A university group studying robot-assisted keyhole surgery needs one cart-mounted manipulator for its laboratory. It will work on phantoms and wet tissue, not on people. The operator stands at the cart, watches a screen and steers a slender instrument through a port with one hand controller. The instrument must reach about inside the body, turn, bend near its end, and grip a needle.

The group has technicians and a small workshop. It will move the manipulator for new experiments with hand tools, and hang its own cameras beside the instrument. A table-side holder, which the group supplies, fixes the port. The robot must use the port as its pivot and not drag it about.

The arm may move only while the operator holds a button down. One latching stop must cut all drives. The arm must then not drop, and the jaws must let go.

This is a middle-priced research instrument. Standard parts are welcome, but not at the expense of force at the tip.

| Item | Target or limit |
|---|---|
| Quantity | 1 a year |
| Load at the tip | 10 N, any direction |
| Field of the tip, 250 mm in from the port | 120 x 120 mm |
| Travel through the port, instrument upright | 80 mm |
| Tip speed at that depth | 100 mm/s |
| Instrument roll | 150° each way |
| Bend near the tip | 20° each way |
| Jaws | open 40°, grip 25 N at their ends |
| Port | for 12 mm instruments; its holder grips a 4 mm pin |
| Port site | 720 mm above the floor, at least 200 mm beyond the cart |
| Width | passes a door 800 mm clear |
| Overall length | 1,600 mm |
| Mass | 90 kg |
| Supply | 230 V single phase, 900 W |

**Design reasoning**

The port is the fulcrum, so I start with the lever. The instrument is 425 mm from its upper pivot to the tip. At full depth the port sits 137 mm below that pivot and 288 mm above the tip. A side load of 10 N at the tip then needs 10 x 288 / 137 = 21 N at the pivot, and the port's holder feels 31 N. The robot therefore has to place one point, the head, in three directions with some 20 N, plus the weight it carries.

**Placing the head**

A serial arm reaching 300 mm would need 21 N x 0.3 m = 6.3 N m at its shoulder before any weight. The stepper I have in mind gives 0.35 N m, so each joint would need a reducer of about 20:1, and the outer motors would ride on the arm. A tripod needs no reducers. Three screw-driven legs run from gimbals to the head, and each motor sits just behind its gimbal, where it partly balances the leg.

A driven remote-centre linkage is the other candidate. It adds axes and must be lined up exactly with the port. A passive cross joint under the head simply follows the port, so I take that. The holder carries the reaction; whether the group's holder keeps still under 31 N is yet to be asked.

The gimbal centres form a triangle of 370 by 384 by 384 mm, with the legs 302 and 312 mm long near their short end. Each leg can shorten by 10 mm and lengthen by 90. I count on the port 240 mm beyond the cart, about 16 mm nearer than it is drawn. At the worst corner of the field, 250 mm in, an upper leg then needs about 387 of its 392 mm and the lower leg about 384 of its 402. A noticeably shorter stroke would lose the corners.

The lower ram is pinned into the head and sets its attitude. The upper rams end in ball joints, so the closed loops cannot bind.

**Screws, gimbals and rams**

A speed of 100 mm/s decides the screw. A lead of 2 mm would ask 3,000 rev/min of a stepper; a lead of 8 mm asks 750. Thrust at rest is 2π x (0.35 - 0.03) x 0.55 / 0.008 = 138 N, taking 55 % efficiency and 0.03 N m of nut drag. I rate the leg at 100 N up to 100 mm/s. Side load and weight together ask less than half of that. Two 626 bearings in the cradle take the thrust.

Each gimbal is a U-shaped yoke with a smaller U inside it, milled from 6061 plate with a 12 x 20 mm section. The 6 mm inner corners suit a 10 mm cutter. For one set, plate and a mill beat any casting. The cradle hangs on one M8 x 1 axle in two 688 bearings, 32 mm apart. The nearer one lies 29.5 mm from the thrust line, so 100 N puts 100 x 61.5 / 32 = 192 N on it. An absolute Hall sensor on every gimbal axis gives the leg lengths at power-up, so the robot needs no homing run inside tissue.

The rams are 12 mm stainless tubes, silver-soldered to brass nut carriers. A key screw in a slot stops each from turning and ends its stroke. The upper sleeves are aluminium with a pressed-in bush. The lower one is acetal, which guides the ram itself with a little more play.

**A frame the group can rearrange**

I build the support from 12.7 mm laboratory rod and bossheads, held to the cart by G-clamps over beech pads. A welded frame would be stiffer, but every new experiment would mean cutting it. The level rods run 510 mm past the cart's end and leave room for cameras; spare clamps are parked on the rear one.

The rods' weakness is twist. The lower leg's line passes 172 mm from its cross rod, so 100 N twists the rod with 17 N m. In aluminium that would move the gimbal about 6 mm; in stainless steel it is about 2 mm. That rod is therefore 303. The upper legs twist theirs with a lever of only 31 mm when drawn in and about 60 mm at most in use, and aluminium serves. Screw tips in dimples keep both rods from turning in their clamps.

The cart is two laser-cut, folded steel trays welded to angle legs. The heavy units stand on the lower shelf.

**Force at the end of a 12 mm shaft**

Gripping and bending take a few hundred newtons over less than 4 mm of stroke. Two more gearmotors in line with the 55 mm roll motor would add at least 110 mm to the hub. Two oil cylinders fit in about 46 mm. A longer hub would eat the travel through the port, so I choose oil and pay for it with a pump, tank and valves on the shelf. The oil stays in the hub, outside the body; a rod inside a tube carries the forces down the shaft.

The jaw piston has 56.5 mm² of ring area. At 50 bar that is 283 N, less 58 N for the return spring and about 30 N for the seals. The remaining 195 N acts on a 4.4 mm lever and gives about 35 N at the jaw ends. The wrist's weaker direction has 296 N, less about 40 N in the seals. At full bend that leaves about 0.9 N m, against 10 N x 48 mm = 0.48 N m.

The shaft is brass tube, 12 mm with a 0.8 mm wall. At full depth it bends with 2.9 N m, which is 39 MPa in a section modulus of 74 mm³. Hub, pistons and gland are turned. The jaws are cut from 420 steel and hardened, for their fine teeth. The jaw spring is shot-peened, because it works at every grip.

Roll needs 10 N x 22 mm = 0.22 N m with the wrist bent, plus friction; the gearmotor gives 0.5 N m.

**The hand, the stop and the lines**

The controller has two tilts, a slide, a pitching handle and a twisting grip, with a jaw button and a hold button. Disc springs brake the tilts, so the stick stays where it is left. Its top and base are cut from 10 mm aluminium.

The stop button cuts the 24 V drive rail. The motors stop and the dump valve opens. The spring, with 58 N on shut jaws and 36 N on open ones, should then overcome the seals' 30 N and open them. Nut drag and motor detent should hold about 70 N per leg.

Leads run up the rear brace and along the cross rod, with slack at each gimbal. Four 1.6 mm oil tubes reach the hub through a coil of nearly three turns at 13.5 mm radius. Half a turn of roll changes the curvature by 18 %, which strains the tube by 0.18 x 0.8 / 13.5 = 1 %.

**Building and servicing**

Cart and power unit come first, then the rods. Each leg is built as a unit, set on dowels and screwed down by itself. The head goes on after the legs, with the upper rams drawn in 10 mm. The instrument comes off with its ring nut, one set screw, four banjos and a plug, once two cable ties are cut.

**Check against the brief**

- Quantity: met; no piece needs a mould or die of its own.
- Load, 10 N: met on paper in legs, shaft, wrist and roll.
- Field: met by leg length, by 5 mm with the port 240 mm out; how closely the port must be set is to be worked out, and the ball joints' angles at the corners are to be tested.
- Travel: met, about 100 mm upright.
- Speed: met; the legs' 120 mm/s gives at least that at the tip.
- Roll, bend, jaws: met, 180°, 27.5° and 46°. Grip is 31 N or more over the whole opening.
- Port: met; 13 mm bore, lip seal and a 4 mm pin.
- Wet tissue: the wet end is sealed off and can be flushed; rust is to be tested.
- Port site: met, 720 mm up and 240 mm out.
- Width: met, about 715 mm over clamps and cable ties. Length: met, about 1,420 mm.
- Mass: 70 to 80 kg by estimate; to be weighed.
- Supply: 230 V, met; the 900 W is not shown. The pump motor's 550 W at the shaft and 24 V x 6 A = 144 W for the drives leave 206 W for all losses. The input is to be worked out, then measured with the pump charging and all legs driving; if it is too high, the pump must wait while the legs drive.
- Hold button and stop: drawn and wired; the control program must still tie all motion to the hold button. Holding without power and the jaws' release are to be tested.
- Price: not costed.

Some weak spots stay open. The cross rod's twist alone gives about 2 mm at full lower-leg thrust, and the bending of the rods, still to be worked out, adds to it. After a stop the wrist is limp, which the group has not yet agreed to. The legs cannot draw the instrument clear of the port: at the top of their travel its tip is still about 185 mm inside, so the phantom and its port must be lowered to free it; I have to ask whether the group's table allows that. The sway and roll sensors feel each other's magnets and need a calibration table. The instrument cannot be autoclaved and has no quick coupling.

design.py (build123d, millimetres) builds the pieces and their assembly, and ends with product, the parts list, where each made piece names the folder of its shop programs. Its other words: bodies: what moves as one, the first standing still; joins: how the copies of a body hold; joints: a tree, each at 0 in the pose drawn; stops: copies that meet at the end of a range; loops: pins that close a linkage; couples: gears, screws, belts and cables; springs: their two ends; cables: drawn only; order: each copy with the way it comes from, and how far; show: about six seconds of the product at work; yearly: how many are made in a year; spec: the ratings, loads, sizes and flows of such a product; drives: what moves each axis; tools: tool points with their payload. Part 1 of 5:

FILE: design.py
"""Cart-mounted surgical manipulator: a three-legged parallel robot that places the head of a keyhole instrument."""

import functools
from collections import defaultdict
from math import acos, asin, atan2, cos, degrees, hypot, radians, sin, sqrt, tan

from build123d import *


X, Y, Z, ZERO = Vector(1, 0, 0), Vector(0, 1, 0), Vector(0, 0, 1), Vector(0, 0, 0)

# ---- Cart. x = 0 is its right end, y = 0 its middle.
CART_L, CART_W = 900, 620
CART_H = 760
ANGLE, ANGLE_T = 40, 3
TOP_T, SHELF_T = 1.5, 2
TOP_RIM, SHELF_RIM = 50, 44
TRAY_L, TRAY_W = CART_L - 2 * ANGLE_T, CART_W - 2 * ANGLE_T
SHELF_Z = 418  # underside of the lower tray
BOARD_L, BOARD_W, BOARD_T = 812, 604, 19
DECK_Z = SHELF_Z + SHELF_T + BOARD_T
CASTOR_H, CASTOR_D, CASTOR_TRAIL = 100, 75, 30
FOOT_PLATE, FOOT_T, FOOT_IN = 48, 6, 21
STOP_X, STOP_DROP, STOP_HOLE = -610, 26, 22.3  # 22 mm stop button in the rear rim, in the operator's reach
CART_EARTH = (-24, -20)

# ---- Scaffold
ROD_D, ROD_CHAMFER = 12.7, 1
LONG_ROD, CROSS_ROD, END_ROD, SHORT_ROD = 900, 700, 580, 140
BOSS_D, BOSS_L, BOSS_BORE, BOSS_CHAMFER = 25, 54, 13, 3
BOSS_STEP = 20  # between the two rods in a bosshead
PAD_L, PAD_W, PAD_T = 74, 50, 24
PAD_RISE = 27  # from a pad's back to the axis of its rod
PAD_VEE = PAD_T - PAD_RISE + ROD_D / sqrt(2)
POST_X, POST_Y, POST_FOOT, POST_PAD_Z = PAD_RISE, 290, 584, 662
LEVEL_Y, LEVEL_Z, LEVEL_START = POST_Y - BOSS_STEP, 1033, -390
BRACE_ANGLE, BRACE_Y, BRACE_PAST = 55.5, TRAY_W / 2 + PAD_RISE, 120
BRACE_PAD_Z, BRACE_CLAMP_Z = 742, 735
APEX_X, APEX_Z = POST_X + BOSS_STEP, 1316
MIDDLE_Z = LEVEL_Z + BOSS_STEP
MIDDLE_X = APEX_X - (APEX_Z - MIDDLE_Z) / tan(radians(BRACE_ANGLE))
END_X, SPARE_X, SPARE_FOOT, SPARE_Z = 465, 253, 938, 1062
THUMB_L = 16
DIMPLE_D, DIMPLE, DOWEL_D = 6.1, 2.4, 4  # screw tips and dowels key the two loaded cross rods
G_THROAT, G_OPEN = 42, 55
LOOM_D, LOOM_TIES, TRUNK_TIES, BRANCH_D, BRANCH_TIES = 18, (245, 160), (225, 110), 5, (-35, -140)  # on the rear brace and along the middle rod
LOOM_OFF, BRANCH_OFF, TRUNK_WAY, ARM_CLIPS = (ROD_D + LOOM_D) / 2, (ROD_D + BRANCH_D) / 2, 140, (45, -45)

# ---- Gimbals. A yoke has X along its axis and opens toward +Y.
BAR, BAR_W, BEND_R = 12, 20, 6
YOKE_HALF, YOKE_TAIL = 130, 11
UPPER_DEPTH, LOWER_DEPTH = 120, 104
UPPER_ANGLE, LOWER_ANGLE, UPPER_Y = 42, 47, 185
UPPER_HANG = (80, -146)  # the apex rod, seen from an upper gimbal's centre
LOWER_HANG = (111, -132)  # the middle rod, seen from the lower gimbal's centre
SADDLE_W, SADDLE_PITCH, SADDLE_GAP, CAP_H = 42, 28, 0.5, 13
SADDLE_H = -UPPER_HANG[1] - UPPER_DEPTH
ARM_T, ARM_BOSS, ARM_SLIT, ARM_PINCH, ARM_SEAT = 15, 23, 3.2, 14, 10
ARM_EDGES, ARM_ENDS, ARM_SCREWS = (-LOWER_DEPTH, -85), (-118, 62), (-70, 40)
ARM_DOWELS, DOWEL_OUT, DOWEL_PLAY, SADDLE_DOWEL = (-55, 25), 4, 0.02, 30
RING_GAP = 2
RING_HALF, RING_DEPTH, RING_TAIL, HUB_W = YOKE_HALF - BAR - RING_GAP, 68, 24, 28
PIVOT_BORE, PIVOT_OD, PIVOT_W, PIVOT_RACE = 8, 16, 5, 10.6  # ball bearing 688
PRESS = 0.015  # holes for bearings and pins are so much under size
PIVOT_FIT, PIVOT_SEAT, PIVOT_CLEAR, AXLE_D = PIVOT_OD - PRESS, 9, 13.5, PIVOT_BORE - 0.03
AXLE_AF, AXLE_HEAD, AXLE_THREAD = 9, 3.5, 9
MAGNET_D, MAGNET_T = 6, 2.5
SENSOR_SCREWS, SENSOR_T, SENSOR_END = (15, 25), 5, 34  # angle sensors
WAY_PITCH, HOUSING_T, HOUSING_DEEP, HOUSING_GRIP, SENSOR_WAYS, MOTOR_WAYS, MOTOR_SOCKET = 2, 3, 4.5, 2.5, 3, 4, -18  # keyed crimp plugs

# ---- Legs. Z runs from the gimbal's centre toward the head, X along the inner gimbal axis.
UPPER_LEG, LOWER_LEG = 302, 312
LEG_IN, LEG_OUT = 10, 90
CRADLE_X, CRADLE_HALF, CRADLE_BACK, CRADLE_FACE = (-15, 25), 41, -52, 12
WINDOW_HALF, WINDOW_Z = 31, (-44, -10)
LUG_Y, LUG_Z, LUG_POST = (38, 61), (-2, 36), 3
HUB_END = CRADLE_X[1] + RING_GAP
SHORT_SHANK = RING_GAP + BAR - PIVOT_SEAT + PIVOT_W
AXLE_TUBE = RING_DEPTH - PIVOT_SEAT - HUB_END - PIVOT_W  # between the inner rings, as long as the outer rings lie apart
LONG_SHANK, LONG_PITCH = RING_GAP + AXLE_TUBE + 2 * PIVOT_W, 1
MOTOR_D, MOTOR_L, MOTOR_FLANGE, MOTOR_FLANGE_T = 57, 28, 84, 3
MOTOR_PILOT, MOTOR_SCREW, MOTOR_SHAFT, MOTOR_SHAFT_L = 20, 36, 6.35, 21
THRUST_BORE, THRUST_OD, THRUST_W, THRUST_RACE, THRUST_CLEAR = 6, 19, 6, 10.2, 16  # ball bearing 626
PILOT_D, PILOT_T = 23, 4
THRUST_Z = CRADLE_FACE - PILOT_T / 2 - 2 * THRUST_W
LEAD_D, LEAD, LEAD_END, LEAD_STUB, LEAD_THREAD, LEAD_TAIL = 8, 8, 138, 5, 8, -27  # lead screw Tr8 x 8
COUPLING_D, COUPLING_L, COUPLING_Z = 19, 25, -41
SLEEVE_X, SLEEVE_Y, SLEEVE_END, SLEEVE_TAPER, SLEEVE_SCREW = 30, 40, 258, 212, 15.5
UPPER_NOSE, LOWER_NOSE = (20, 22), (26, 30)
SLEEVE_BORE, SLEEVE_BORE_L, SLEEVE_CLEAR = 20, 148, 13
BUSH_OD, BUSH_L = 14, 15
CARRIER_Z, CARRIER_L, NUT_D, NUT_L, KEY_Z, KEY_SEAT, KEY_SLOT = 26, 40, 14, 16, 21, 9.4, 5.6
RAM_D, RAM_BORE, RAM_L, RAM_SOCKET = 12, 8.5, 210, 14
RAM_Z = CARRIER_Z + CARRIER_L - RAM_SOCKET
RAM_END = RAM_Z + RAM_L
PLUG_D, PLUG_L, PLUG_FLANGE, STEM_D, STEM_PIN_D, HEAD_PIN = 9, 14, 2, 8, 7, 3
RUNNING, SOLDER_GAP = 0.05, 0.06
# On the lower sleeve's rear face: clips for the instrument's lines and leads, and the junction at which the leads unplug
LINE_CLIPS, LINE_CLIP_Y, LINE_CLIP_OFF, LINE_CLIP_D, LINE_CLIP_T = (75, 140, 205), 10.5, 7.5, 6, 2
LEAD_JUNCTION, LEAD_JUNCTION_AT, LEAD_JUNCTION_SCREWS, HUB_WAYS, HEAD_WAYS = (31, 18, 5), (-4, 178), [(-10, 3), (10, 3)], 5, 6
LEAD_JUNCTION_PLUGS = {"Hub plug": (8, HUB_WAYS), "Head plug": (-7, HEAD_WAYS)}

# ---- Head and cross joint. The head has Z between the two upper legs and Y across the cart.
HEAD_X, HEAD_Y, HEAD_ROOF, HEAD_TOP, HEAD_FACET = 10, 14, 16, 17, 9
BALL_D, BALL_STAND, SOCKET_L = 8, 11, 11
CROSS_DROP, CROSS, CHEEK_T, CHEEK_W, FORK_DEPTH = 24, 14, 3.6, 10, 12
CHEEKS = [(-CROSS / 2 - CHEEK_T, -CROSS / 2), (CROSS / 2 + 0.1, CROSS / 2 + 0.1 + CHEEK_T)]  # the first is pressed on the block
CHEEK_OUT = CHEEKS[1][1]
DISC, DISC_STACK = (4.2, 8, 0.4), 0.95  # two disc springs A8 in series as fitted: 1.2 when free, 0.8 when flat
PIVOT_D, PIVOT_THREAD, PIVOT_RELIEF, PIVOT_HEAD_D, PIVOT_HEAD, PIVOT_SLOT = 4, 4.5, 1.2, 8, 1.5, 1
PIVOT_SHANK = CHEEK_T + DISC_STACK
PIVOT_TOP = CROSS / 2 + PIVOT_SHANK + PIVOT_HEAD
CROSS_TILT = round(degrees(asin(FORK_DEPTH / hypot(PIVOT_TOP, PIVOT_HEAD_D / 2)) - atan2(PIVOT_HEAD_D / 2, PIVOT_TOP)), 1)
SHAFT_LEAN = 14.5
HALL = (6, 4, 1.5)  # potted Hall sensors

# ---- Instrument. Z runs from the cross joint's centre down to the tip.
COLLAR_D, COLLAR_FLOOR, COLLAR_END = 26, 18.5, 44
ROLL_SET_Z, PROBE_D, PROBE_L = 15.5, 3, 8
JOURNAL_D, JOURNAL_END, ROLL_BUSH_OD, ROLL_BUSH_L, THRUST_WASHER = 20, 35, 22, 15, (18.1, 21.9, 1)
RING_NUT_D, RING_NUT_PITCH, RING_NUT_BORE, RING_NUT_FLANGE, RING_NUT_AF = 24, 1, 18.3, 3, 24
ROLL_BUSH_Z, RING_NUT_Z = COLLAR_FLOOR + THRUST_WASHER[2], JOURNAL_END + THRUST_WASHER[2]
ROLL_HUB_D, ROLL_HUB_Z, ROLL_HUB_END, HUB_FLAT, HUB_FLAT_Z = 18, 19.6, 125, 8.5, 78
ROLL_MOTOR_D, ROLL_MOTOR_L, ROLL_MOTOR_Z, ROLL_SHAFT, ROLL_BED, ROLL_MAGNET_T = 16, 55, 21.3, 3, 0.2, 1.5
ROLL_BORE_END, LEAD_ROOM, LEAD_HOLE = ROLL_MOTOR_Z + ROLL_MOTOR_L, (13, 2), 1.5
# The oil stays in the hub, outside the patient. Its bore widens in steps, so that no O-ring passes over a port. The tip sets where the pistons
# stand, to 1.1 either way: at both ends of its stroke each groove keeps 1.5 from every port and cone, and no piston can bottom
JAW_BORE, JAW_BORE_Z, WRIST_BORE, WRIST_BORE_END = 9, (79.5, 98.3), 10, 110.3
OIL_PORTS, OIL_PORT_D, LINE_D = (81.2, 100.8, 112.8), 3, 1.6  # above, between and below the pistons
DRAIN_Z, DRAIN_BORE, DRAIN_GROOVE, DRAIN_D, DRAIN_SEAL = 122, 12.2, (6.8, 119.5, 126), 1.5, 124.2
BANJO_Z, BANJO_L, BANJO_TURN = 2, 7, 40  # each line passes beside the banjos above it
# The four lines lie in one burst sleeve, which is tied to collar and hub. Between the ties it is set hot into a coil, which winds
# up or down by half a turn with the roll: that strains the tubes by 1 %, and nothing pulls on the banjos
BUNDLE_D, COIL_R, COIL_Z, COIL_TURNS, COIL_PITCH, COLLAR_TIE_Z, HUB_TIE_Z, HUB_TIE_WAY = 4.2, 13.5, 49.5, 3, 4.3, 32, 70, 125
CORD, GROOVE_H, GROOVE_W = 1, 0.85, 1.3  # O-rings, squeezed 15 %
SEAL_RAMP = 1  # Threads and shoulders are smaller than the O-rings that pass them, and a cone of 15 degrees, so long, leads up to each land.
JAW_PISTON_Z, JAW_PISTON_NOSE, JAW_PISTON_SEAL = (86, 94.2), (5.6, 91), 92.8
JAW_SPRING_WIRE, JAW_SPRING_D, JAW_SPRING_COILS, JAW_SPRING_FREE, JAW_SPRING_L = 1.1, 8.2, 6.5, 20.5, JAW_PISTON_NOSE[1] - JAW_BORE_Z[0]
JAW_ROD, JAW_ROD_THREAD, JAW_ROD_Z, JAW_ROD_NOSE, JAW_ROD_SEALS = 3, 2.5, 87.5, (1.9, 1.2), (106, 131.5)
WRIST_PISTON_Z, WRIST_PISTON_SEAL, WRIST_PISTON_LAND, WRIST_MAGNET = (104.6, 139), 106.3, 108, (6, 9.5, 2)
TAIL_D, TAIL_WAIST, TAIL_SHOULDER, TAIL_THREAD, FINE = 6, (5.3, 1.4), 5.4, 5, 0.5  # the wrist piston's tail runs in the gland
WRIST_ROD, WRIST_ROD_BORE, WRIST_ROD_NOSE, WRIST_ROD_Z = 6.5, 4.5, 5.9, 134
WRIST_ROD_NOSE_R, WRIST_ROD_BLEND_R = 0.2, 1  # the rounded edges of its lead-in cones, as ISO 3601-2 asks
GLAND_D, GLAND_PITCH, GLAND_THREAD, GLAND_WAIST, GLAND_AF = 12, 1, (115.5, 120), 10.5, 14
GLAND_SEALS, GLAND_SOCKET, GLAND_END = (117.2, 128.4), (7.5, 130.2), 136
SHAFT_D, SHAFT_WALL, SHAFT_Z, SHAFT_SEAM, SHAFT_END = 12, 0.8, 128, 312, 355
SHAFT_SPIGOT, TIP_SEAL, ROD_GUIDE_END, FLUSH_Z, FLUSH_D = 6, 325.5, 327.5, 328.7, 2
SHAFT_BORE = SHAFT_D - 2 * SHAFT_WALL
WRIST_Z, WRIST_RANGE, TIP = 377, 27.5, 48  # wrist and jaw mechanism
# From here Z counts from the wrist pins.
FORK_BACK, FORK_FLOOR, FORK_THREAD, FORK_SLOT_Y, WRIST_CHEEK, WRIST_CHEEK_W, WRIST_PIN, WRIST_PIN_L = -28, -3.8, 11, 2.2, 3.5, 8, 3, 4
WRIST_LEVER, LINK_PIN, WRIST_LINK_T, WRIST_LINK_EYE, WRIST_LINK_W, SIDE_PLAY = 4, 2, 2.5, 3.2, 1.8, 0.1
CROSSHEAD_D, CROSSHEAD_Z, CROSSHEAD_FLOOR, CROSSHEAD_SEAL, CROSSHEAD_PIN = 10.2, (-46, -31), -40, -38.6, (3.4, -34)
WRIST_LINK_L = hypot(WRIST_LEVER - CROSSHEAD_PIN[0], CROSSHEAD_PIN[1])
WRIST_STROKE = round(WRIST_LEVER * sin(radians(WRIST_RANGE)), 2)
EAR_X, EAR_CROWN, HAND_SHOULDER = WRIST_CHEEK - SIDE_PLAY, 5, 4.2
CLEVIS_D, CLEVIS_Z, JAW_LINK_T, JAW_LINK_W, JAW_LINK_PIN, JAW_LINK_NOSE = 3.5, (-14, 1.7), 1.5, 3, 1.5, 1.5
JAW_PIVOT, JAW_PIN, JAW_T, JAW_BOSS, JAW_LEVER, JAW_SHUT, JAW_OPEN = (-2.6, 23.5), 2, 3.5, 4.4, 4.4, -12, 46
JAW_SCREW_SEAT, JAW_SCREW_L, JAW_SCREW_THREAD, JAW_SCREW_HEAD = 3.2, 7.6, 2.8, (3, 1)
JAW_CONE, JAW_POINT, JAW_STEP, JAW_NOTCH, JAW_ROOT, JAW_CREST, JAW_TEETH = 22, 3, 27, 26.2, 0.25, 0.15, range(32, TIP + 1)
JAW_TOOTH = (-JAW_ROOT - 0.02, JAW_CREST - 0.02)  # root and crest on the moving jaw
JAW_LUG, JAW_LUG_OPEN = (Vector(0, *JAW_PIVOT) + (Y * JAW_LEVER).rotate(Axis.X, JAW_SHUT + a) for a in (0, JAW_OPEN))
JAW_LINK_L = JAW_LUG.length  # with the jaw shut its rear pin lies on the wrist's axis, so the wrist doesn't loosen the grip
JAW_STROKE = round(JAW_LUG_OPEN.Z - sqrt(JAW_LINK_L**2 - JAW_LUG_OPEN.Y**2), 2)
JAW_SLOT = JAW_T + SIDE_PLAY
JAW_SLOT_END = round(JAW_LUG_OPEN.Z + JAW_LINK_NOSE + JAW_LINK_W / 2 - sqrt(JAW_SLOT**2 - JAW_LINK_T**2) / 2, 2)  # it stops the link's nose
PORT_Z, PORT_L, PORT_HALF, PORT_WEB, PORT_EAR, PORT_NOTCH, PORT_SCREW = 205, 50, 14, 10, 22, 22, 16.5
PORT_BALL, PORT_BALL_L, PORT_GAP, PORT_PIN_Z, PORT_PIN_SEAT, PORT_SWIVEL = 24, 18, 0.2, -12, 7, 35
PORT_BORE, PORT_SEAL, PORT_SEAL_W = 13, 16, 3  # the bore of a 12 mm trocar, so that the wrist passes

# ---- Hand controller. The stick has Z along it and its origin at the gimbal's centre.
MASTER_X, MASTER_Y, MASTER_Z, MASTER_TURN = -742, 15, 930, 115
MASTER_T, MASTER_FEET, MASTER_LEG_H = 10, 3, 195
MASTER_CORNER, MASTER_CORNER_R, MASTER_TOP_D, MASTER_HOLE = 140, 45, 270, 72
MASTER_LEG_W, MASTER_LEG_T, MASTER_LEG_R, MASTER_SPLAY, MASTER_SCREW = 100, 12, 128, 6, 32
MASTER_LEG_L = MASTER_LEG_H / cos(radians(MASTER_SPLAY))
MASTER_LEG_TOP_R = MASTER_LEG_R - MASTER_LEG_H * tan(radians(MASTER_SPLAY))
MASTER_UNDER = CART_H + MASTER_FEET + MASTER_T + MASTER_LEG_H - MASTER_Z
POT_D, POT_L, POT_BUSH, POT_BUSH_L, POT_SHAFT, POT_SHAFT_L, POT_WALL = 22, 14, 10, 8, 6, 24, 3
# Tilt, lean and grip each turn on a trunnion, in two flanged bushes in a wall. Its head takes the shaft of a potentiometer,
# whose body is only kept from turning, by a springy tether, and bears no load
TRUNNION_D, TRUNNION_THREAD, TRUNNION_THREAD_L, TRUNNION_AF, TRUNNION_HEAD, TRUNNION_SET = 8, 6, 6.5, 12, 6, 2.8
WALL_T, WALL_HALF, WALL_BORE, WALL_BUSH_L, WALL_FLANGE_D, WALL_FLANGE = 10, 13, 10, 5.5, 15, 1
SHIM, BRAKE_DISC, BRAKE_STACK = (8.1, 14, 0.5), (8.2, 16, 0.4), 1.1  # two disc springs C16 in series as fitted: 1.8 when free, 0.8 when flat
TRUNNION_SHANK = WALL_T + 2 * WALL_FLANGE + SHIM[2] + BRAKE_STACK
POT_STAND, TETHER_T, TETHER_R, TETHER_W, TETHER_SCREWS = 28, 0.5, 2, 20, (-5.5, 5.5)
HANGER_TAIL, HANGER_SCREWS = 14, (-7, 7)
GUIDE_X, GUIDE_HALF, GUIDE_FIN = (-12, 12), 10, 13
GIMBAL_X, GIMBAL_Y, GIMBAL_H = GUIDE_X[1] + WALL_FLANGE + WALL_T, 46, 20
HANGER_Y = GIMBAL_Y + WALL_FLANGE
STICK_D, STICK_BORE, STICK_LEAN, STICK_TRAVEL, STICK_FLAT, STICK_PINS, STICK_PAST, STICK_WAIST = 10, 6, 19, 30, 4, (-97, 78), 6, (-55, 62)
# The handle stands stowed, down on the stick. For work its riser is drawn out and locked; the grip then clears the top in every position
RISER_D, RISER_FOOT, RISER_LIFT, RISER_FLAT, RISER_SET_Z, RISER_SOCKET = 5.8, -75, 100, 2, 55, 6.5
CRANK_AT, CRANK_L, CRANK_T, CRANK_W, LINK_L, LINK_W, LINK_PLAY = (-30, -29), 64, 6, 16, 45, 12, 0.25
LIGHT_DISC, LIGHT_STACK = (4.2, 8, 0.2), 0.55  # two disc springs C8 in series as fitted: 0.9 when free, 0.4 when flat
LINK_T, HANDLE_LUG, HANDLE_LUG_W = PIVOT_SHANK - LINK_PLAY, PIVOT_SHANK - LIGHT_STACK, 18
HANDLE_MAGNET_Y, HANDLE_SENSOR_Y, HOLD_X, HANDLE_STOP_R, HANDLE_STOP_PIN, HANDLE_STOP_SLOT = 3, 18, 3, 6.5, (2, 10), 2.5
HANDLE_ANGLE, HANDLE_AT, HANDLE_L, HANDLE_W, HANDLE_H, HANDLE_POCKET = 36, (7, 24), 32, 2 * WALL_HALF, 30, 18
STICK_TILT, STICK_SWAY, HANDLE_RANGE = (-51, 13), (-26, 26), (-12, 70)
HANDLE_STOP_ARC = [270 - HANDLE_ANGLE + end + side * degrees((HANDLE_STOP_SLOT - HANDLE_STOP_PIN[0] - RUNNING) / 2 / HANDLE_STOP_R) for end, side in zip(HANDLE_RANGE, (1, -1))]
TERMINALS, TERMINAL_X, TERMINAL_SCREWS = (20, 82, 16), -85, (-36, 36)
TERMINAL_WAYS = range(-28, 29, 7)
CLIPS, CLIP_Z = [(-13, -50), (-33, 20), (-3, 47)], 7
GRIP_D, GRIP_HUB, GRIP_COLLAR, GRIP_COLLAR_Z, GRIP_L = 12, 16, 22, (22, 37), 95

# ---- Power unit and control box, on the shelf
PUMP_X, PUMP_Y, PUMP_H, PUMP_FEET = -718, -20, 88.9, [(x, y) for x in (-62, 62) for y in (-70, -146)]  # NEMA 56C
PUMP_PILOT, PUMP_FLANGE, PUMP_BOLTS = 114.3, 10, [(X * 149.2 / 2).rotate(Axis.Y, 45 + 90 * k) for k in range(4)]
PUMP_BOLT, PUMP_BOLT_PITCH, PUMP_BOLT_L, PUMP_FOOT_HOLE, PUMP_FOOT_T = 25.4 * 3 / 8, 25.4 / 16, 25.4 * 7 / 8, 8.7, 12  # 3/8-16 UNC in its face, plain holes in its feet
TANK_X, TANK_Y, TANK = -765, 215, (170, 150, 200)
TANK_FEET = [(x, y) for x in (-60, 60) for y in (-50, 50)]
STORE_X, STORE_Y, STORE_FOOT, STORE_PORT_Z, STORE_D, STORE_H = -450, -255, (60, 50, 36), 18, 64, 218
STORE_FEET, UNION_L = [(0, -17), (0, 17)], 22
SPOT_FACE, HOSE_SEAL, STORE_SEAL = 0.5, (10.7, 16), (14.7, 22)  # bonded seals M10 and M14 on spot faces
BLOCK_X, BLOCK_Y, BLOCK_Z, BLOCK = -194, -262, 472, (150, 60, 206)
VALVE_PITCH, VALVE_ROWS, BLOCK_SCREWS, BLOCK_PORT_Z, SWITCH_Z = 52, (186, 132, 41), (29, 49, 102, 125), 76, 160
GALLERY_D, TANK_DEPTH, SUPPLY_DEPTH = 9, 20, 36
CAVITY_THREAD, CAVITY_PITCH, CAVITY_STEPS = 18, 1.5, ((16.5, 25), (15, 41), (13, 50))  # three-way cavity M18 x 1.5: diameter and depth of each step
CAVITY_SEALS, CAVITY_CORD, CAVITY_GROOVE, MOUTH_SEAL = ((15, 28.5), (13, 45.5)), 1.8, (1.5, 2.4), 1.5
VALVES = [(x, VALVE_ROWS[0]) for x in (-VALVE_PITCH, 0, VALVE_PITCH)] + [(0, z) for z in VALVE_ROWS[1:]]
BRACKET_T, BRACKET_H, BRACKET_FOOT, BRACKET_FEET = 6, 174, 56, [(-50, 38), (50, 38)]
JUNCTION_X, JUNCTION_Y, JUNCTION, JUNCTION_FEET = -345, -275, (64, 44, 50), [(-20, 0), (20, 0)]
BOX_X, BOX_Y, BOX_L, BOX_W, BOX_H, LID_H = -350, 25, 300, 210, 72, 16
SHEET_T, SHEET_R = 1.5, 1.5
BOX_FEET = [(-125, -52), (135, -90), (135, 90), (35, 10)]
LID_SCREWS, LID_SCREW_Z = (-110, 20), 62.5
VENT, VENT_Z, VENTS = (3, 28), 32, {-1: range(-130, 51, 10), 1: range(-130, -29, 10)}  # in the walls, well away from the mains terminals
SUPPLY_AT, SUPPLY, SUPPLY_HOLES = (-62, 48), (159, 97, 30), [(x, y) for x in (-58.5, 58.5) for y in (-38.5, 38.5)]
CONTACTOR_AT, CONTACTOR, CONTACTOR_HOLES = (105, 25), (45, 58, 57), [(-17, -20), (17, 20)]
PCB_AT, PCB_L, PCB_W, PCB_T, PCB_STAND = (-42, -53), 200, 92, 1.6, 8
PCB_HOLES = [(x, y) for x in (-95, 0, 95) for y in (-41, 41)]
INLET_X, INLET_Z = 62, 32
PLUGS = {name: (72, 11 * k - 33) for k, name in enumerate(("near", "lower", "far", "tool", "valves", "controller", "stop"))} | {"supply": (34, 36), "contactor": (52, 36), "pressure": (90, 11)}
PLUG_PITCH = 2.5
GLAND_X, GLAND_Y, GLAND_Z, LOOM_GLAND = 118, -32, 36, 25
SOCKETS = {"near": (-90, 22), "lower": (-90, 50), "far": (-64, 22), "tool": (-64, 50)}  # circular connectors M12 A in the end wall: y and z
SOCKET_THREAD, SOCKET_TAIL, SOCKET_FACE, SOCKET_MATE, CABLE_PLUG_L = 16, 9, 10, 8.5, 55
EARTH_AT, LID_EARTH, STUD_D, STUD_L = (60, 50), (60, 15), 4, 10

PITCH = {2: 0.4, 2.5: 0.45, 3: 0.5, 4: 0.7, 5: 0.8, 6: 1, 8: 1.25, 10: 1.5}
CLEAR = {3: 3.4, 4: 4.5, 5: 5.5, 6: 6.6, 8: 9, 10: 11}
LOW, HIGH = (Align.CENTER, Align.CENTER, Align.MIN), (Align.CENTER, Align.CENTER, Align.MAX)
DRILL_POINT = tan(radians(31))
SEAL_LEAD = tan(radians(30))  # slope of the cones that lead O-rings into the valve block


def slope(angle):
    """The direction in the XZ plane that rises at this angle."""
    return Vector(cos(radians(angle)), 0, sin(radians(angle)))


def meeting(a, ra, b, rb):
    """The point in the XZ plane that lies ra from a and rb from b, on the right of the way from a to b."""
    span = (b - a).length
    u, along = (b - a) / span, (ra**2 - rb**2 + span**2) / (2 * span)
    return a + u * along + Vector(u.Z, 0, -u.X) * sqrt(ra**2 - along**2)


APEX, MIDDLE = Vector(APEX_X, 0, APEX_Z), Vector(MIDDLE_X, 0, MIDDLE_Z)
UPPER_CENTRE = APEX - slope(UPPER_ANGLE) * UPPER_HANG[0] - slope(UPPER_ANGLE - 90) * UPPER_HANG[1]
LOWER_CENTRE = MIDDLE - slope(LOWER_ANGLE) * LOWER_HANG[0] - slope(LOWER_ANGLE - 90) * LOWER_HANG[1]
HEAD = meeting(LOWER_CENTRE, LOWER_LEG, UPPER_CENTRE, sqrt(UPPER_LEG**2 - UPPER_Y**2))
HEAD_PLANE = Plane(HEAD, x_dir=Y.cross(UPPER_CENTRE - HEAD), z_dir=UPPER_CENTRE - HEAD)
STEM_WAY = HEAD_PLANE.to_local_coords(HEAD + (HEAD - LOWER_CENTRE).normalized())
SPREAD = degrees(asin(UPPER_Y / UPPER_LEG))
STUD_WAYS = [Vector(0, side * sin(radians(SPREAD)), cos(radians(SPREAD))) for side in (-1, 1)]
PUMP_DECK_BOLTS = [(PUMP_X + x, PUMP_Y + y, 8) for x, y in PUMP_FEET]
DECK_BOLTS = [
    *PUMP_DECK_BOLTS,
    *[(TANK_X + x, TANK_Y + y, 8) for x, y in TANK_FEET],
    *[(STORE_X + x, STORE_Y + y, 6) for x, y in STORE_FEET],
    *[(BLOCK_X + x, BLOCK_Y + BLOCK[1] + y, 6) for x, y in BRACKET_FEET],
    *[(JUNCTION_X + x, JUNCTION_Y + y, 6) for x, y in JUNCTION_FEET],
    *[(BOX_X + x, BOX_Y + y, 5) for x, y in BOX_FEET],
]
SUPPLY_PORT, RETURN_PORT = (-BLOCK[0] / 2, SUPPLY_DEPTH, VALVE_ROWS[0]), (BLOCK[0] / 2, TANK_DEPTH, BLOCK_PORT_Z)
GALLERIES = [  # mouth, direction and length of each oil way in the valve block
    *[((0, y, z), Z * way, BLOCK[2] / 2 + 1) for y in (TANK_DEPTH, SUPPLY_DEPTH) for z, way in ((0, 1), (BLOCK[2], -1))],
    *[((side * BLOCK[0] / 2, y, VALVE_ROWS[0]), X * -side, BLOCK[0] / 2) for y in (TANK_DEPTH, SUPPLY_DEPTH) for side in (-1, 1)],
    (RETURN_PORT, -X, BLOCK[0] / 2),
]
BOX_SCREWS = [(SUPPLY_AT[0] + x, SUPPLY_AT[1] + y) for x, y in SUPPLY_HOLES] + [(CONTACTOR_AT[0] + x, CONTACTOR_AT[1] + y) for x, y in CONTACTOR_HOLES]


# ---- Features. Each cuts or adds to the open BuildPart and is noted with the piece, for its machine programs.
noted = []


def piece(make):
    @functools.cache
    @functools.wraps(make)
    def built(*sizes):
        noted.clear()
        part = make(*sizes)
        part.features = list(noted)
        return part

    return built


def rod(at, way, d, length, mode=Mode.ADD):
    with Locations(Plane(at, z_dir=way)):
        Cylinder(d / 2, length, align=LOW, mode=mode)


def slab(xs, ys, zs, mode=Mode.ADD):
    with Locations(tuple(sum(span) / 2 for span in (xs, ys, zs))):
        Box(*(abs(b - a) for a, b in (xs, ys, zs)), mode=mode)


def hole(at, way, d, depth, how="drill", through=False, lead=0, pitch=None):
    """how: drill, ream, tap, flat (a flat floor), seat (a flat floor, bored to size) or cut (by laser). lead: the chamfer at its mouth."""
    at, way = Vector(at), Vector(way).normalized()
    pitch = (pitch or PITCH[d]) if how == "tap" else None
    core = round(d - pitch, 2) if pitch else round(d - 0.2, 1) if how == "ream" else d
    drilled = depth + (0 if through else 2.5 * pitch if pitch else 0.6 if how == "ream" else 0)
    rod(at, way, d, depth, Mode.SUBTRACT)
    if not through and how in ("drill", "ream", "tap"):
        rod(at, way, core, drilled, Mode.SUBTRACT)
        with Locations(Plane(at + way * drilled, z_dir=way)):
            Cone(core / 2, 0, core / 2 * DRILL_POINT, align=LOW, mode=Mode.SUBTRACT)
    if lead:
        with Locations(Plane(at, z_dir=way)):
            Cone(d / 2 + lead, d / 2, lead, align=LOW, mode=Mode.SUBTRACT)
    noted.append(dict(kind="hole", at=tuple(at), way=tuple(way), d=d, depth=depth, how=how, through=through, lead=lead, pitch=pitch, core=core, drilled=drilled))


def turned(outside, inside=None):
    """A body about Z. Both lists hold (diameter, z), z rising; a third number makes the step to that point an arc."""
    inside = inside or [(0, outside[0][1]), (0, outside[-1][1])]
    path = [*outside, *inside[::-1], outside[0]]
    with BuildSketch(Plane.XZ, mode=Mode.PRIVATE) as half:
        with BuildLine():
            for a, b in zip(path, path[1:]):
                ends = (a[0] / 2, a[1]), (b[0] / 2, b[1])
                if len(b) > 2:
                    RadiusArc(*ends, -b[2])
                elif ends[0] != ends[1]:
                    Line(*ends)
        make_face()
    revolve(half.sketch, Axis.Z)
    noted.append(dict(kind="turned", outside=outside, inside=inside))


def chamfered(d, z0, z1, edge=0.4):
    return [(d - 2 * edge, z0), (d, z0 + edge), (d, z1 - edge), (d - 2 * edge, z1)]


def groove(d, floor, z0, z1):
    """A square groove about Z, from the diameter d in or out to its floor."""
    with BuildSketch(Plane.XY.offset(z0), mode=Mode.PRIVATE) as ring:
        Circle(max(d + 1, floor) / 2 if floor < d else floor / 2)
        Circle(floor / 2 if floor < d else d / 2 - 0.5, mode=Mode.SUBTRACT)
    extrude(ring.sketch, z1 - z0, mode=Mode.SUBTRACT)
    noted.append(dict(kind="groove", d=d, floor=floor, z0=z0, z1=z1))


def folded(xs, ys, t, r, walls):
    """Sheet with its floor on z = 0 and the outer sizes xs and ys; walls gives the height of each side that is bent up."""
    flat = {"-X": xs[0], "+X": xs[1], "-Y": ys[0], "+Y": ys[1]}
    for side in walls:
        flat[side] += (r + t) * (1 if side[0] == "-" else -1)
    slab((flat["-X"], flat["+X"]), (flat["-Y"], flat["+Y"]), (0, t))
    for side, height in walls.items():
        out = (X if side[1] == "X" else Y) * (-1 if side[0] == "-" else 1)
        a, b = (flat["-Y"], flat["+Y"]) if side[1] == "X" else (flat["-X"], flat["+X"])
        root = Vector(flat[side], (a + b) / 2, r + t) if side[1] == "X" else Vector((a + b) / 2, flat[side], r + t)
        with BuildSketch(Plane(root, x_dir=out, z_dir=out.cross(Z)), mode=Mode.PRIVATE) as wall:
            Circle(r + t)
            Circle(r, mode=Mode.SUBTRACT)
            Rectangle(r + t, r + t, align=(Align.MIN, Align.MAX), mode=Mode.INTERSECT)
            with Locations((r, 0)):
                Rectangle(t, height - r - t, align=(Align.MIN, Align.MIN))
        extrude(wall.sketch, (b - a) / 2, both=True)
    noted.append(dict(kind="fold", flat=flat, t=t, r=r, walls=walls))


def window(at, way, w, h, r, t):
    """A cut-out through sheet, w along X."""
    with BuildSketch(Plane(at, x_dir=X, z_dir=way), mode=Mode.PRIVATE) as cut:
        RectangleRounded(w, h, r)
    extrude(cut.sketch, t, mode=Mode.SUBTRACT)
    noted.append(dict(kind="window", at=tuple(at), way=tuple(way), w=w, h=h, r=r))


def u_outline(half, depth, tail):
    """A U of rectangular bar that opens toward +Y, its pivot axis on X."""
    with BuildSketch(mode=Mode.PRIVATE) as u:
        RectangleRounded(2 * half, 2 * depth, BEND_R + BAR)
        RectangleRounded(2 * (half - BAR), 2 * (depth - BAR), BEND_R, mode=Mode.SUBTRACT)
        with Locations((0, tail)):
            Rectangle(3 * half, 2 * depth, align=(Align.CENTER, Align.MIN), mode=Mode.SUBTRACT)
        fillet(u.vertices().group_by(Axis.Y)[-1], 2)
    return u.sketch


def tongue(plane, width, length):
    """A round-ended lug about the plane's origin, running toward its +Y."""
    with BuildSketch(plane, mode=Mode.PRIVATE) as lug:
        Circle(width / 2)
        Rectangle(width, length, align=(Align.CENTER, Align.MIN))
    return lug.sketch


# ---- Cart
def tray(t, rim):
    folded((-TRAY_L / 2, TRAY_L / 2), (-TRAY_W / 2, TRAY_W / 2), t, t, dict.fromkeys(("-X", "+X", "-Y", "+Y"), rim))


@piece
def make_top_tray():
    with BuildPart() as p:
        tray(TOP_T, TOP_RIM)
        hole((STOP_X + CART_L / 2, -TRAY_W / 2, STOP_DROP), Y, STOP_HOLE, TOP_T, "cut", True)
    return p.part


@piece
def make_lower_tray():
    with BuildPart() as p:
        tray(SHELF_T, SHELF_RIM)
        hole((CART_EARTH[0] + CART_L / 2, CART_EARTH[1], 0), Z, STUD_D, SHELF_T, "cut", True)
        for x, y, d in DECK_BOLTS:
            hole((x + CART_L / 2, y, 0), Z, CLEAR[d], SHELF_T, "cut", True)
    return p.part


@piece
def make_cart_leg():
    with BuildPart() as p:
        with BuildSketch():
            Polygon((0, 0), (ANGLE, 0), (ANGLE, ANGLE_T), (ANGLE_T, ANGLE_T), (ANGLE_T, ANGLE), (0, ANGLE), align=None)
        extrude(amount=CART_H - CASTOR_H - FOOT_T)
    return p.part


@piece
def make_foot_plate():
    with BuildPart() as p:
        with BuildSketch():
            RectangleRounded(FOOT_PLATE, FOOT_PLATE, 3)
        extrude(amount=FOOT_T)
        hole(ZERO, Z, CLEAR[10], FOOT_T, "cut", True)
    return p.part


@piece
def make_shelf_board():
    with BuildPart() as p:
        Box(BOARD_L, BOARD_W, BOARD_T, align=LOW)
        for x, y, d in DECK_BOLTS:
            hole((x + CART_L / 2, y, BOARD_T), -Z, d + 1, BOARD_T, through=True)
        for x, y in BOX_SCREWS:  # room for the screw heads under the control box
            hole((BOX_X + x + CART_L / 2, BOX_Y + y, BOARD_T), -Z, 10, 4)
    return p.part


# ---- Scaffold
def scaffold_rod(length):
    with BuildPart() as p:
        turned(chamfered(ROD_D, 0, length, ROD_CHAMFER))
    return p.part


@piece
def make_long_rod():
    return scaffold_rod(LONG_ROD)


def cross_rod(dimples, dowels=()):
    """Z runs across the cart from its middle. Each dimple or dowel hole has its place and the way that it faces in the cart's XZ plane."""
    with BuildPart() as p:
        turned(chamfered(ROD_D, -CROSS_ROD / 2, CROSS_ROD / 2, ROD_CHAMFER))
        for spots, d, depth, how in ((dimples, DIMPLE_D, DIMPLE - 0.4, "drill"), (dowels, DOWEL_D + DOWEL_PLAY, DOWEL_OUT + 2, "ream")):
            for z, way in spots:
                out = Vector(way.X, -way.Z, 0)
                hole(out * ROD_D / 2 + Z * z, -out, d, depth, how)
    return p.part


def both_sides(y, way):
    return [(-y, way), (y, way)]


@piece
def make_apex_rod():
    return cross_rod(both_sides(POST_Y, X) + both_sides(BRACE_Y, slope(BRACE_ANGLE - 90)), both_sides(UPPER_Y, slope(UPPER_ANGLE - 90)))


@piece
def make_middle_rod():
    """Stainless, as the lower leg twists it with 17 N m."""
    return cross_rod([*both_sides(LEVEL_Y, Z), *both_sides(BRACE_Y, slope(BRACE_ANGLE - 90)), ((BAR_W + ARM_T) / 2, slope(LOWER_ANGLE))])


@piece
def make_end_rod():
    return scaffold_rod(END_ROD)


@piece
def make_short_rod():
    return scaffold_rod(SHORT_ROD)


@piece
def make_bosshead():
    offset = (BOSS_STEP + BOSS_BORE - ROD_D) / 2  # each screw pushes its rod against the web
    with BuildPart() as p:
        turned(chamfered(BOSS_D, -BOSS_L / 2, BOSS_L / 2, BOSS_CHAMFER))
        for side, way in ((-1, X), (1, Y)):
            hole(Z * side * offset - way * BOSS_D / 2, way, BOSS_BORE, BOSS_D, through=True)
            hole(Z * side * BOSS_L / 2, Z * -side, 6, BOSS_L / 2 - offset - 4, "tap", True)
    return p.part


@piece
def make_pad():
    with BuildPart() as p:
        Box(PAD_L, PAD_W, PAD_T, align=LOW)
        with BuildSketch(Plane.YZ):
            Polygon((-PAD_VEE, PAD_T), (0, PAD_T - PAD_VEE), (PAD_VEE, PAD_T), align=None)
        extrude(amount=PAD_L / 2, both=True, mode=Mode.SUBTRACT)
    return p.part


# ---- Gimbals
def yoke(depth):
    extrude(u_outline(YOKE_HALF, depth, YOKE_TAIL), BAR_W / 2, both=True)
    for side in (-1, 1):
        hole(X * side * YOKE_HALF, X * -side, PIVOT_CLEAR, BAR, through=True)
        hole(X * side * YOKE_HALF, X * -side, PIVOT_FIT, PIVOT_SEAT, "seat", lead=0.4)  # bearing 688
    for y in SENSOR_SCREWS:
        hole((-YOKE_HALF, -y, 0), X, 3, 6.5, "tap")


@piece
def make_upper_yoke():
    with BuildPart() as p:
        yoke(UPPER_DEPTH)
        for side in (-1, 1):
            hole((UPPER_HANG[0] + side * SADDLE_PITCH / 2, -UPPER_DEPTH, 0), Y, 5, BAR, "tap", True)
        hole((UPPER_HANG[0], -UPPER_DEPTH, 0), Y, DOWEL_D - PRESS, BAR - 4, "ream", lead=0.3)
    return p.part


@piece
def make_lower_yoke():
    with BuildPart() as p:
        yoke(LOWER_DEPTH)
        for x in ARM_SCREWS:
            hole((x, BAR / 2 - LOWER_DEPTH, BAR_W / 2), -Z, CLEAR[5], BAR_W, through=True)
        for x in ARM_DOWELS:
            hole((x, BAR / 2 - LOWER_DEPTH, BAR_W / 2), -Z, DOWEL_D + DOWEL_PLAY, DOWEL_OUT + 2, "ream", lead=0.3)
    return p.part


def half_clamp(height, corner, dowelled=False):
    with BuildPart() as p:
        with BuildSketch() as outline:
            with Locations((0, SADDLE_GAP)):
                Rectangle(SADDLE_W, height - SADDLE_GAP, align=(Align.CENTER, Align.MIN))
            fillet(outline.vertices().group_by(Axis.Y)[-1], corner)
            Circle(ROD_D / 2, mode=Mode.SUBTRACT)
        extrude(amount=BAR_W / 2, both=True)
        for side in (-1, 1):
            hole((side * SADDLE_PITCH / 2, height, 0), -Y, CLEAR[5], height - SADDLE_GAP, through=True)
        if dowelled:
            hole(Y * height, -Y, DOWEL_D - PRESS, height - ROD_D / 2 + 0.5, "ream", True, 0.3)
    return p.part


@piece
def make_saddle():
    return half_clamp(SADDLE_H, 1, True)


@piece
def make_saddle_cap():
    return half_clamp(CAP_H, 2.5)


@piece
def make_carrier_arm():
    (bx, by), (back, front), (foot, knee) = LOWER_HANG, ARM_EDGES, ARM_ENDS
    with BuildPart() as p:
        with BuildSketch() as outline:
            Polygon((foot, back), (knee, back), (bx - 8, by - 8), (bx + 8, by + 8), (knee + 10, front), (foot, front), align=None)
            fillet(outline.vertices().filter_by(lambda v: v.X < knee + 11), 6)
            with Locations(LOWER_HANG):
                Circle(ARM_BOSS)
            fillet(outline.vertices().filter_by(lambda v: v.X < bx and abs(hypot(v.X - bx, v.Y - by) - ARM_BOSS) < 0.01), 6)
            with Locations((bx + ARM_SEAT, by - ARM_PINCH + 7)):  # seat of the pinch screw
                RectangleRounded(2 * ARM_BOSS, 2 * ARM_BOSS, 2, align=(Align.MIN, Align.MAX), mode=Mode.SUBTRACT)
        extrude(amount=ARM_T)
        hole((bx, by, ARM_T), -Z, ROD_D, ARM_T, "ream", True, 0.4)
        slab((bx - ARM_SLIT / 2, bx + ARM_SLIT / 2), (by - ARM_BOSS - 1, by), (0, ARM_T), Mode.SUBTRACT)
        hole((bx + ARM_SEAT, by - ARM_PINCH, ARM_T / 2), -X, CLEAR[5], ARM_SEAT - ARM_SLIT / 2, through=True)
        hole((bx - ARM_SLIT / 2, by - ARM_PINCH, ARM_T / 2), -X, 5, ARM_BOSS - 3, "tap", True)
        for x in ARM_SCREWS:
            hole((x, BAR / 2 - LOWER_DEPTH, ARM_T), -Z, 5, ARM_T, "tap", True)
        for x in ARM_DOWELS:
            hole((x, BAR / 2 - LOWER_DEPTH, ARM_T), -Z, DOWEL_D - PRESS, ARM_T, "ream", True)
        hole((bx + ARM_BOSS, by, ARM_T / 2), -X, 6, ARM_BOSS - ROD_D / 2 + 1, "tap", True)  # its set screw stands in the rod's dimple
    return p.part


@piece
def make_gimbal_ring():
    """The inner frame; its hub lies on -Y."""
    with BuildPart() as p:
        with BuildSketch() as outline:
            add(u_outline(RING_HALF, RING_DEPTH, RING_TAIL))
            with Locations((0, -HUB_END)):
                Rectangle(HUB_W, RING_DEPTH - HUB_END - 1, align=(Align.CENTER, Align.MAX))
            fillet(outline.vertices().filter_by(lambda v: abs(v.X) < HUB_W and abs(v.Y + RING_DEPTH - BAR) < 0.01), BEND_R)
        extrude(amount=BAR_W / 2, both=True)
        hole(Y * -RING_DEPTH, Y, PIVOT_CLEAR, RING_DEPTH - HUB_END, through=True)
        hole(Y * -RING_DEPTH, Y, PIVOT_FIT, PIVOT_SEAT, "seat", lead=0.4)  # bearing 688
        hole(Y * -HUB_END, -Y, PIVOT_FIT, PIVOT_W, "seat", lead=0.4)
        for side in (-1, 1):
            hole(X * side * RING_HALF, X * -side, 6, BAR, "tap", True)
        for x in SENSOR_SCREWS:
            hole((-x, -RING_DEPTH, 0), Y, 3, 6.5, "tap")
    return p.part


def axle(shank, tip, relief=None):
    """The hexagon head has a pocket for the sensor's magnet."""
    corners, top = AXLE_AF / cos(radians(30)), shank + AXLE_HEAD
    with BuildPart() as p:
        turned([*tip, (AXLE_D, shank), (corners + 1, shank), (corners + 1, top)])
        if relief:
            groove(*relief)
        with BuildSketch(Plane.XY.offset(-AXLE_THREAD)):
            RegularPolygon(AXLE_AF / 2, 6, major_radius=False)
        extrude(amount=top + AXLE_THREAD, mode=Mode.INTERSECT)
        hole(Z * top, -Z, MAGNET_D + 0.1, MAGNET_T, "flat")
    return p.part


@piece
def make_short_axle():
    return axle(SHORT_SHANK, [(4.6, -AXLE_THREAD), (6, 0.7 - AXLE_THREAD), (6, 0), (AXLE_D - 0.4, 0), (AXLE_D, 0.2)], (6, 4.6, -2, 0))

@piece
def make_long_axle():
    """M8 x 1 with no neck. Tightened to 4.5 N m, it clamps rings, tube and spacer to the cradle with 3 kN; a leg's full thrust would lift the spacer at 1.7."""
    return axle(LONG_SHANK, [(AXLE_D - 1.4, -AXLE_THREAD), (AXLE_D, 0.7 - AXLE_THREAD)])


def distance_ring(length):
    with BuildPart() as p:
        turned([(PIVOT_RACE - 0.1, 0), (PIVOT_RACE - 0.1, length)], [(PIVOT_BORE + 0.1, 0), (PIVOT_BORE + 0.1, length)])
    return p.part


@piece
def make_axle_spacer():
    return distance_ring(RING_GAP)


@piece
def make_axle_tube():
    return distance_ring(AXLE_TUBE)


# ---- Legs
@piece
def make_cradle():
    (lug_in, lug_out), (lug_back, lug_front) = LUG_Y, LUG_Z
    half = [(CRADLE_HALF, CRADLE_BACK), (CRADLE_HALF, lug_back), (lug_out, lug_back), (lug_out, lug_front), (lug_in, lug_front), (lug_in, CRADLE_FACE)]
    with BuildPart() as p:
        with BuildSketch(Plane.YZ.offset(CRADLE_X[0])) as outline:
            Polygon(*half, *[(-y, z) for y, z in half[::-1]], align=None)
            fillet(outline.vertices().filter_by(lambda v: (round(abs(v.X)), round(v.Y)) in (half[1], half[5])), 6.5)
            fillet(outline.vertices().filter_by(lambda v: abs(v.X) > lug_out - 1 or v.Y > lug_front - 1), 2)
            with Locations((0, sum(WINDOW_Z) / 2)):
                RectangleRounded(2 * WINDOW_HALF, WINDOW_Z[1] - WINDOW_Z[0], 6.5, mode=Mode.SUBTRACT)
        extrude(amount=CRADLE_X[1] - CRADLE_X[0])
        hole(X * CRADLE_X[1], -X, PIVOT_BORE, AXLE_THREAD + 1, "tap", pitch=LONG_PITCH)
        hole(Z * CRADLE_FACE, -Z, THRUST_CLEAR, CRADLE_FACE - WINDOW_Z[1], through=True)
        hole(Z * CRADLE_FACE, -Z, THRUST_OD - PRESS, CRADLE_FACE - THRUST_Z, "seat")  # two bearings 626
        hole(Z * CRADLE_FACE, -Z, PILOT_D, PILOT_T / 2, "seat", lead=0.4)
        hole(Z * CRADLE_BACK, Z, MOTOR_PILOT, WINDOW_Z[0] - CRADLE_BACK, "seat", True, 0.4)
        for side in (-1, 1):
            hole((0, side * SLEEVE_SCREW, CRADLE_FACE), -Z, CLEAR[4], CRADLE_FACE - WINDOW_Z[1], through=True)
            hole((0, side * SLEEVE_SCREW, CRADLE_BACK), Z, 8, WINDOW_Z[0] - CRADLE_BACK, through=True)  # for the driver
            hole((0, side * MOTOR_SCREW, CRADLE_BACK), Z, 4, 9, "tap")
            hole((0, side * sum(LUG_Y) / 2, lug_front), -Z, LUG_POST - PRESS, 8, "ream")
    return p.part


@piece
def make_bearing_ring():  # shuts the thrust bearings in and centres the sleeve
    with BuildPart() as p:
        turned(chamfered(PILOT_D - 0.04, 0, PILOT_T), [(THRUST_CLEAR, 0), (THRUST_CLEAR, PILOT_T)])
    return p.part


def sleeve(nose, bushed):
    """The ram runs in a bush in aluminium; acetal guides it itself, with more play."""
    key, guide = CARRIER_Z + KEY_Z, SLEEVE_END - CRADLE_FACE - SLEEVE_BORE_L
    with BuildPart() as p:
        with BuildSketch(Plane.XY.offset(CRADLE_FACE)):
            Rectangle(SLEEVE_X, SLEEVE_Y)
        extrude(amount=SLEEVE_TAPER - CRADLE_FACE)
        with BuildSketch(Plane.XY.offset(SLEEVE_TAPER)):
            Rectangle(SLEEVE_X, SLEEVE_Y)
        with BuildSketch(Plane.XY.offset(SLEEVE_END)):
            Rectangle(*nose)
        loft(ruled=True)
        hole(Z * CRADLE_FACE, Z, SLEEVE_BORE + (0 if bushed else 0.1), SLEEVE_BORE_L, "ream")
        hole(Z * CRADLE_FACE, Z, PILOT_D, PILOT_T / 2, "seat", lead=0.4)
        if bushed:
            hole(Z * SLEEVE_END, -Z, SLEEVE_CLEAR, guide, through=True)
            hole(Z * SLEEVE_END, -Z, BUSH_OD, BUSH_L + 1, "seat", lead=0.4)  # wrapped bush 12 x 14, H7
        else:
            hole(Z * SLEEVE_END, -Z, RAM_D + 0.2, guide, "ream", True, 0.4)
            for y, z in [(LINE_CLIP_Y, z) for z in LINE_CLIPS] + [(LEAD_JUNCTION_AT[0] + u, LEAD_JUNCTION_AT[1] - v) for u, v in LEAD_JUNCTION_SCREWS]:
                hole((-SLEEVE_X / 2, y, z), X, 3, 7, "tap")
        for side in (-1, 1):
            hole((0, side * SLEEVE_SCREW, CRADLE_FACE), Z, 4, 15, "tap")
        with BuildSketch(Plane.YZ.offset(-SLEEVE_X / 2)):  # its ends stop the ram
            with Locations((0, key + (LEG_OUT - LEG_IN) / 2)):
                SlotCenterToCenter(LEG_IN + LEG_OUT, KEY_SLOT, rotation=90)
        extrude(amount=SLEEVE_X / 2 - KEY_SEAT + 1, mode=Mode.SUBTRACT)
    return p.part


@piece
def make_upper_sleeve():
    return sleeve(UPPER_NOSE, True)


@piece
def make_lower_sleeve():
    return sleeve(LOWER_NOSE, False)


@piece
def make_nut_carrier():
    socket, clear, step = RAM_D + SOLDER_GAP, LEAD_D + 1, CARRIER_L - RAM_SOCKET
    with BuildPart() as p:
        turned(chamfered(SLEEVE_BORE - RUNNING, 0, CARRIER_L, 0.8),
               [(NUT_D + 0.6, 0), (NUT_D, 0.3), (NUT_D, NUT_L), (clear, NUT_L), (clear, step), (socket, step), (socket, CARRIER_L - 0.3), (socket + 0.6, CARRIER_L)])
        hole((-SLEEVE_BORE / 2, 0, KEY_Z), X, 6, SLEEVE_BORE / 2 - KEY_SEAT, "flat")
        hole((-KEY_SEAT, 0, KEY_Z), X, 3, KEY_SEAT - 4, "tap", True)
    return p.part


@piece
def make_ram_tube():
    with BuildPart() as p:
        turned(chamfered(RAM_D, 0, RAM_L), [(RAM_BORE, 0), (RAM_BORE, RAM_L - PLUG_L - 1), (PLUG_D, RAM_L - PLUG_L - 1), (PLUG_D, RAM_L)])
    return p.part


def ram_spigot():
    d, flange = PLUG_D - SOLDER_GAP, RAM_D - 0.2
    return [(d - 1, -PLUG_L), (d, 0.5 - PLUG_L), (d, 0), (flange, 0), (flange, PLUG_FLANGE - 0.4), (flange - 0.8, PLUG_FLANGE)]


@piece
def make_ram_plug():
    with BuildPart() as p:
        turned(ram_spigot())
        hole(Z * PLUG_FLANGE, -Z, 5, PLUG_L + PLUG_FLANGE, "tap", True)
    return p.part


@piece
def make_stem():
    centre, d = LOWER_LEG - RAM_END, STEM_PIN_D - 0.02
    with BuildPart() as p:
        turned([*ram_spigot(), (STEM_D, PLUG_FLANGE), (STEM_D, centre - HEAD_FACET), (d, centre - HEAD_FACET), (d, centre + 7.5), (d - 1, centre + 8)])
        hole((-d / 2, 0, centre), X, HEAD_PIN - PRESS, d, "ream", True)
    return p.part


# ---- Head and cross joint
@piece
def make_head():
    floor, a = FORK_DEPTH - CROSS_DROP, radians(SPREAD)
    roof = [(HEAD_Y, floor), (HEAD_Y, (HEAD_ROOF - HEAD_Y * sin(a)) / cos(a)), ((HEAD_ROOF - HEAD_TOP * cos(a)) / sin(a), HEAD_TOP)]
    with BuildPart() as p:
        with BuildSketch(Plane.YZ):
            Polygon(*roof, *[(-y, z) for y, z in roof[::-1]], align=None)
        extrude(amount=HEAD_X, both=True)
        split(bisect_by=Plane(STEM_WAY * -HEAD_FACET, z_dir=STEM_WAY))
        for _, y in CHEEKS:
            extrude(tongue(Plane((0, y, -CROSS_DROP), x_dir=X, z_dir=-Y), CHEEK_W, FORK_DEPTH), CHEEK_T)
        hole((0, CHEEK_OUT, -CROSS_DROP), -Y, PIVOT_D, 2 * CHEEK_OUT, "ream", True)
        hole(STEM_WAY * -HEAD_FACET, STEM_WAY, STEM_PIN_D, HEAD_FACET + HEAD_X + 2, "ream", True, 0.2)
        hole(Y * HEAD_Y, -Y, HEAD_PIN - PRESS, 2 * HEAD_Y, "ream", True)
        for way in STUD_WAYS:
            hole(way * HEAD_ROOF, -way, 5, 8.5, "tap")
    return p.part


@piece
def make_cross_block():
    with BuildPart() as p:
        Box(CROSS, CROSS, CROSS)
        for way in (X, Y):
            hole(way * CROSS / 2, -way, 2.5, CROSS, through=True)
        for way in (X, Y, -X, -Y):
            hole(way * CROSS / 2, -way, 3, PIVOT_THREAD + 0.9, "tap")
        for way in (Z, -Z):  # for the magnets of the swing and sway sensors
            hole(way * CROSS / 2, -way, MAGNET_D + 0.1, MAGNET_T, "flat")
    return p.part


@piece
def make_pivot_screw():
    top = PIVOT_SHANK + PIVOT_HEAD
    with BuildPart() as p:
        turned([(2.2, -PIVOT_THREAD), (3, 0.4 - PIVOT_THREAD), (3, 0), (PIVOT_D - 0.04, 0), (PIVOT_D - 0.04, PIVOT_SHANK), (PIVOT_HEAD_D, PIVOT_SHANK), (PIVOT_HEAD_D, top)])
        groove(3, 2.3, -PIVOT_RELIEF, 0)
        with Locations((0, 0, top)):
            Box(PIVOT_SLOT, PIVOT_HEAD_D, PIVOT_HEAD / 2, align=HIGH, mode=Mode.SUBTRACT)
    return p.part


# ---- Instrument
def seal_groove(d, z, outward=False):
    """For an O-ring that runs on the diameter d: in a piston, or outward in a bore."""
    groove(d, d + 2 * GROOVE_H - RUNNING if outward else d - 2 * GROOVE_H, z - GROOVE_W / 2, z + GROOVE_W / 2)


def slot_along_z(width, ends, ys):
    with BuildSketch(Plane.XZ.offset(-ys[0]), mode=Mode.PRIVATE) as slot:
        with Locations((0, sum(ends) / 2)):
            SlotCenterToCenter(ends[1] - ends[0], width, rotation=90)
    extrude(slot.sketch, ys[0] - ys[1], mode=Mode.SUBTRACT)


def serrate(y, places, side):
    """V-grooves across a jaw, with their roots at y; they open toward this side."""
    half = 2 * JAW_ROOT
    with BuildSketch(Plane.YZ, mode=Mode.PRIVATE) as vees:
        for z in places:
            Polygon(*[(y, z), (y + side * 0.9 * half, z - 0.9 * half), (y + side * 0.9 * half, z + 0.9 * half)][::side], align=None)
    extrude(vees.sketch, SHAFT_D, both=True, mode=Mode.SUBTRACT)


@piece
def make_collar():
    core, seat = RING_NUT_D - RING_NUT_PITCH, ROLL_BUSH_Z + ROLL_BUSH_L
    with BuildPart() as p:
        turned([(COLLAR_D, FORK_DEPTH), (COLLAR_D, COLLAR_END)],
               [(0, FORK_DEPTH), (0, COLLAR_FLOOR), (ROLL_BUSH_OD, COLLAR_FLOOR), (ROLL_BUSH_OD, seat - 0.5), (core, seat), (core, RING_NUT_Z), (RING_NUT_D, RING_NUT_Z), (RING_NUT_D, COLLAR_END)])
        for x, _ in CHEEKS:
            extrude(tongue(Plane.YZ.offset(x), CHEEK_W, FORK_DEPTH), CHEEK_T)
        hole(Z * COLLAR_FLOOR, -Z, ROLL_SHAFT + 0.02, COLLAR_FLOOR - FORK_DEPTH, "ream", True)  # in one chucking with the bush's seat
        hole(X * CHEEK_OUT, -X, PIVOT_D, 2 * CHEEK_OUT, "ream", True)
        hole((0, COLLAR_D / 2, ROLL_SET_Z), -Y, 3, COLLAR_D / 2 + 0.5, "tap")
        hole((COLLAR_D / 2, 0, ROLL_SET_Z), -X, PROBE_D + 0.1, PROBE_L)
    return p.part


@piece
def make_ring_nut():
    """Seats on the collar's end, and shuts the hub's journal in between two thrust washers with 0.1 of play. A pull of 210 N puts 4 MPa on the lower one."""
    root, end = RING_NUT_D - 1.4 * RING_NUT_PITCH, COLLAR_END + RING_NUT_FLANGE
    with BuildPart() as p:
        turned([(root, RING_NUT_Z), (root, RING_NUT_Z + 0.8), (RING_NUT_D, RING_NUT_Z + 1.5), (RING_NUT_D, COLLAR_END), (COLLAR_D, COLLAR_END), (COLLAR_D, end - 0.4), (COLLAR_D - 0.8, end)],
               [(RING_NUT_BORE, RING_NUT_Z), (RING_NUT_BORE, end)])
        groove(RING_NUT_D, root, COLLAR_END - 1.5 * RING_NUT_PITCH, COLLAR_END)
        for side in (-1, 1):  # spanner flats
            slab((side * RING_NUT_AF / 2, side * COLLAR_D), (-COLLAR_D, COLLAR_D), (COLLAR_END, end), Mode.SUBTRACT)
    return p.part
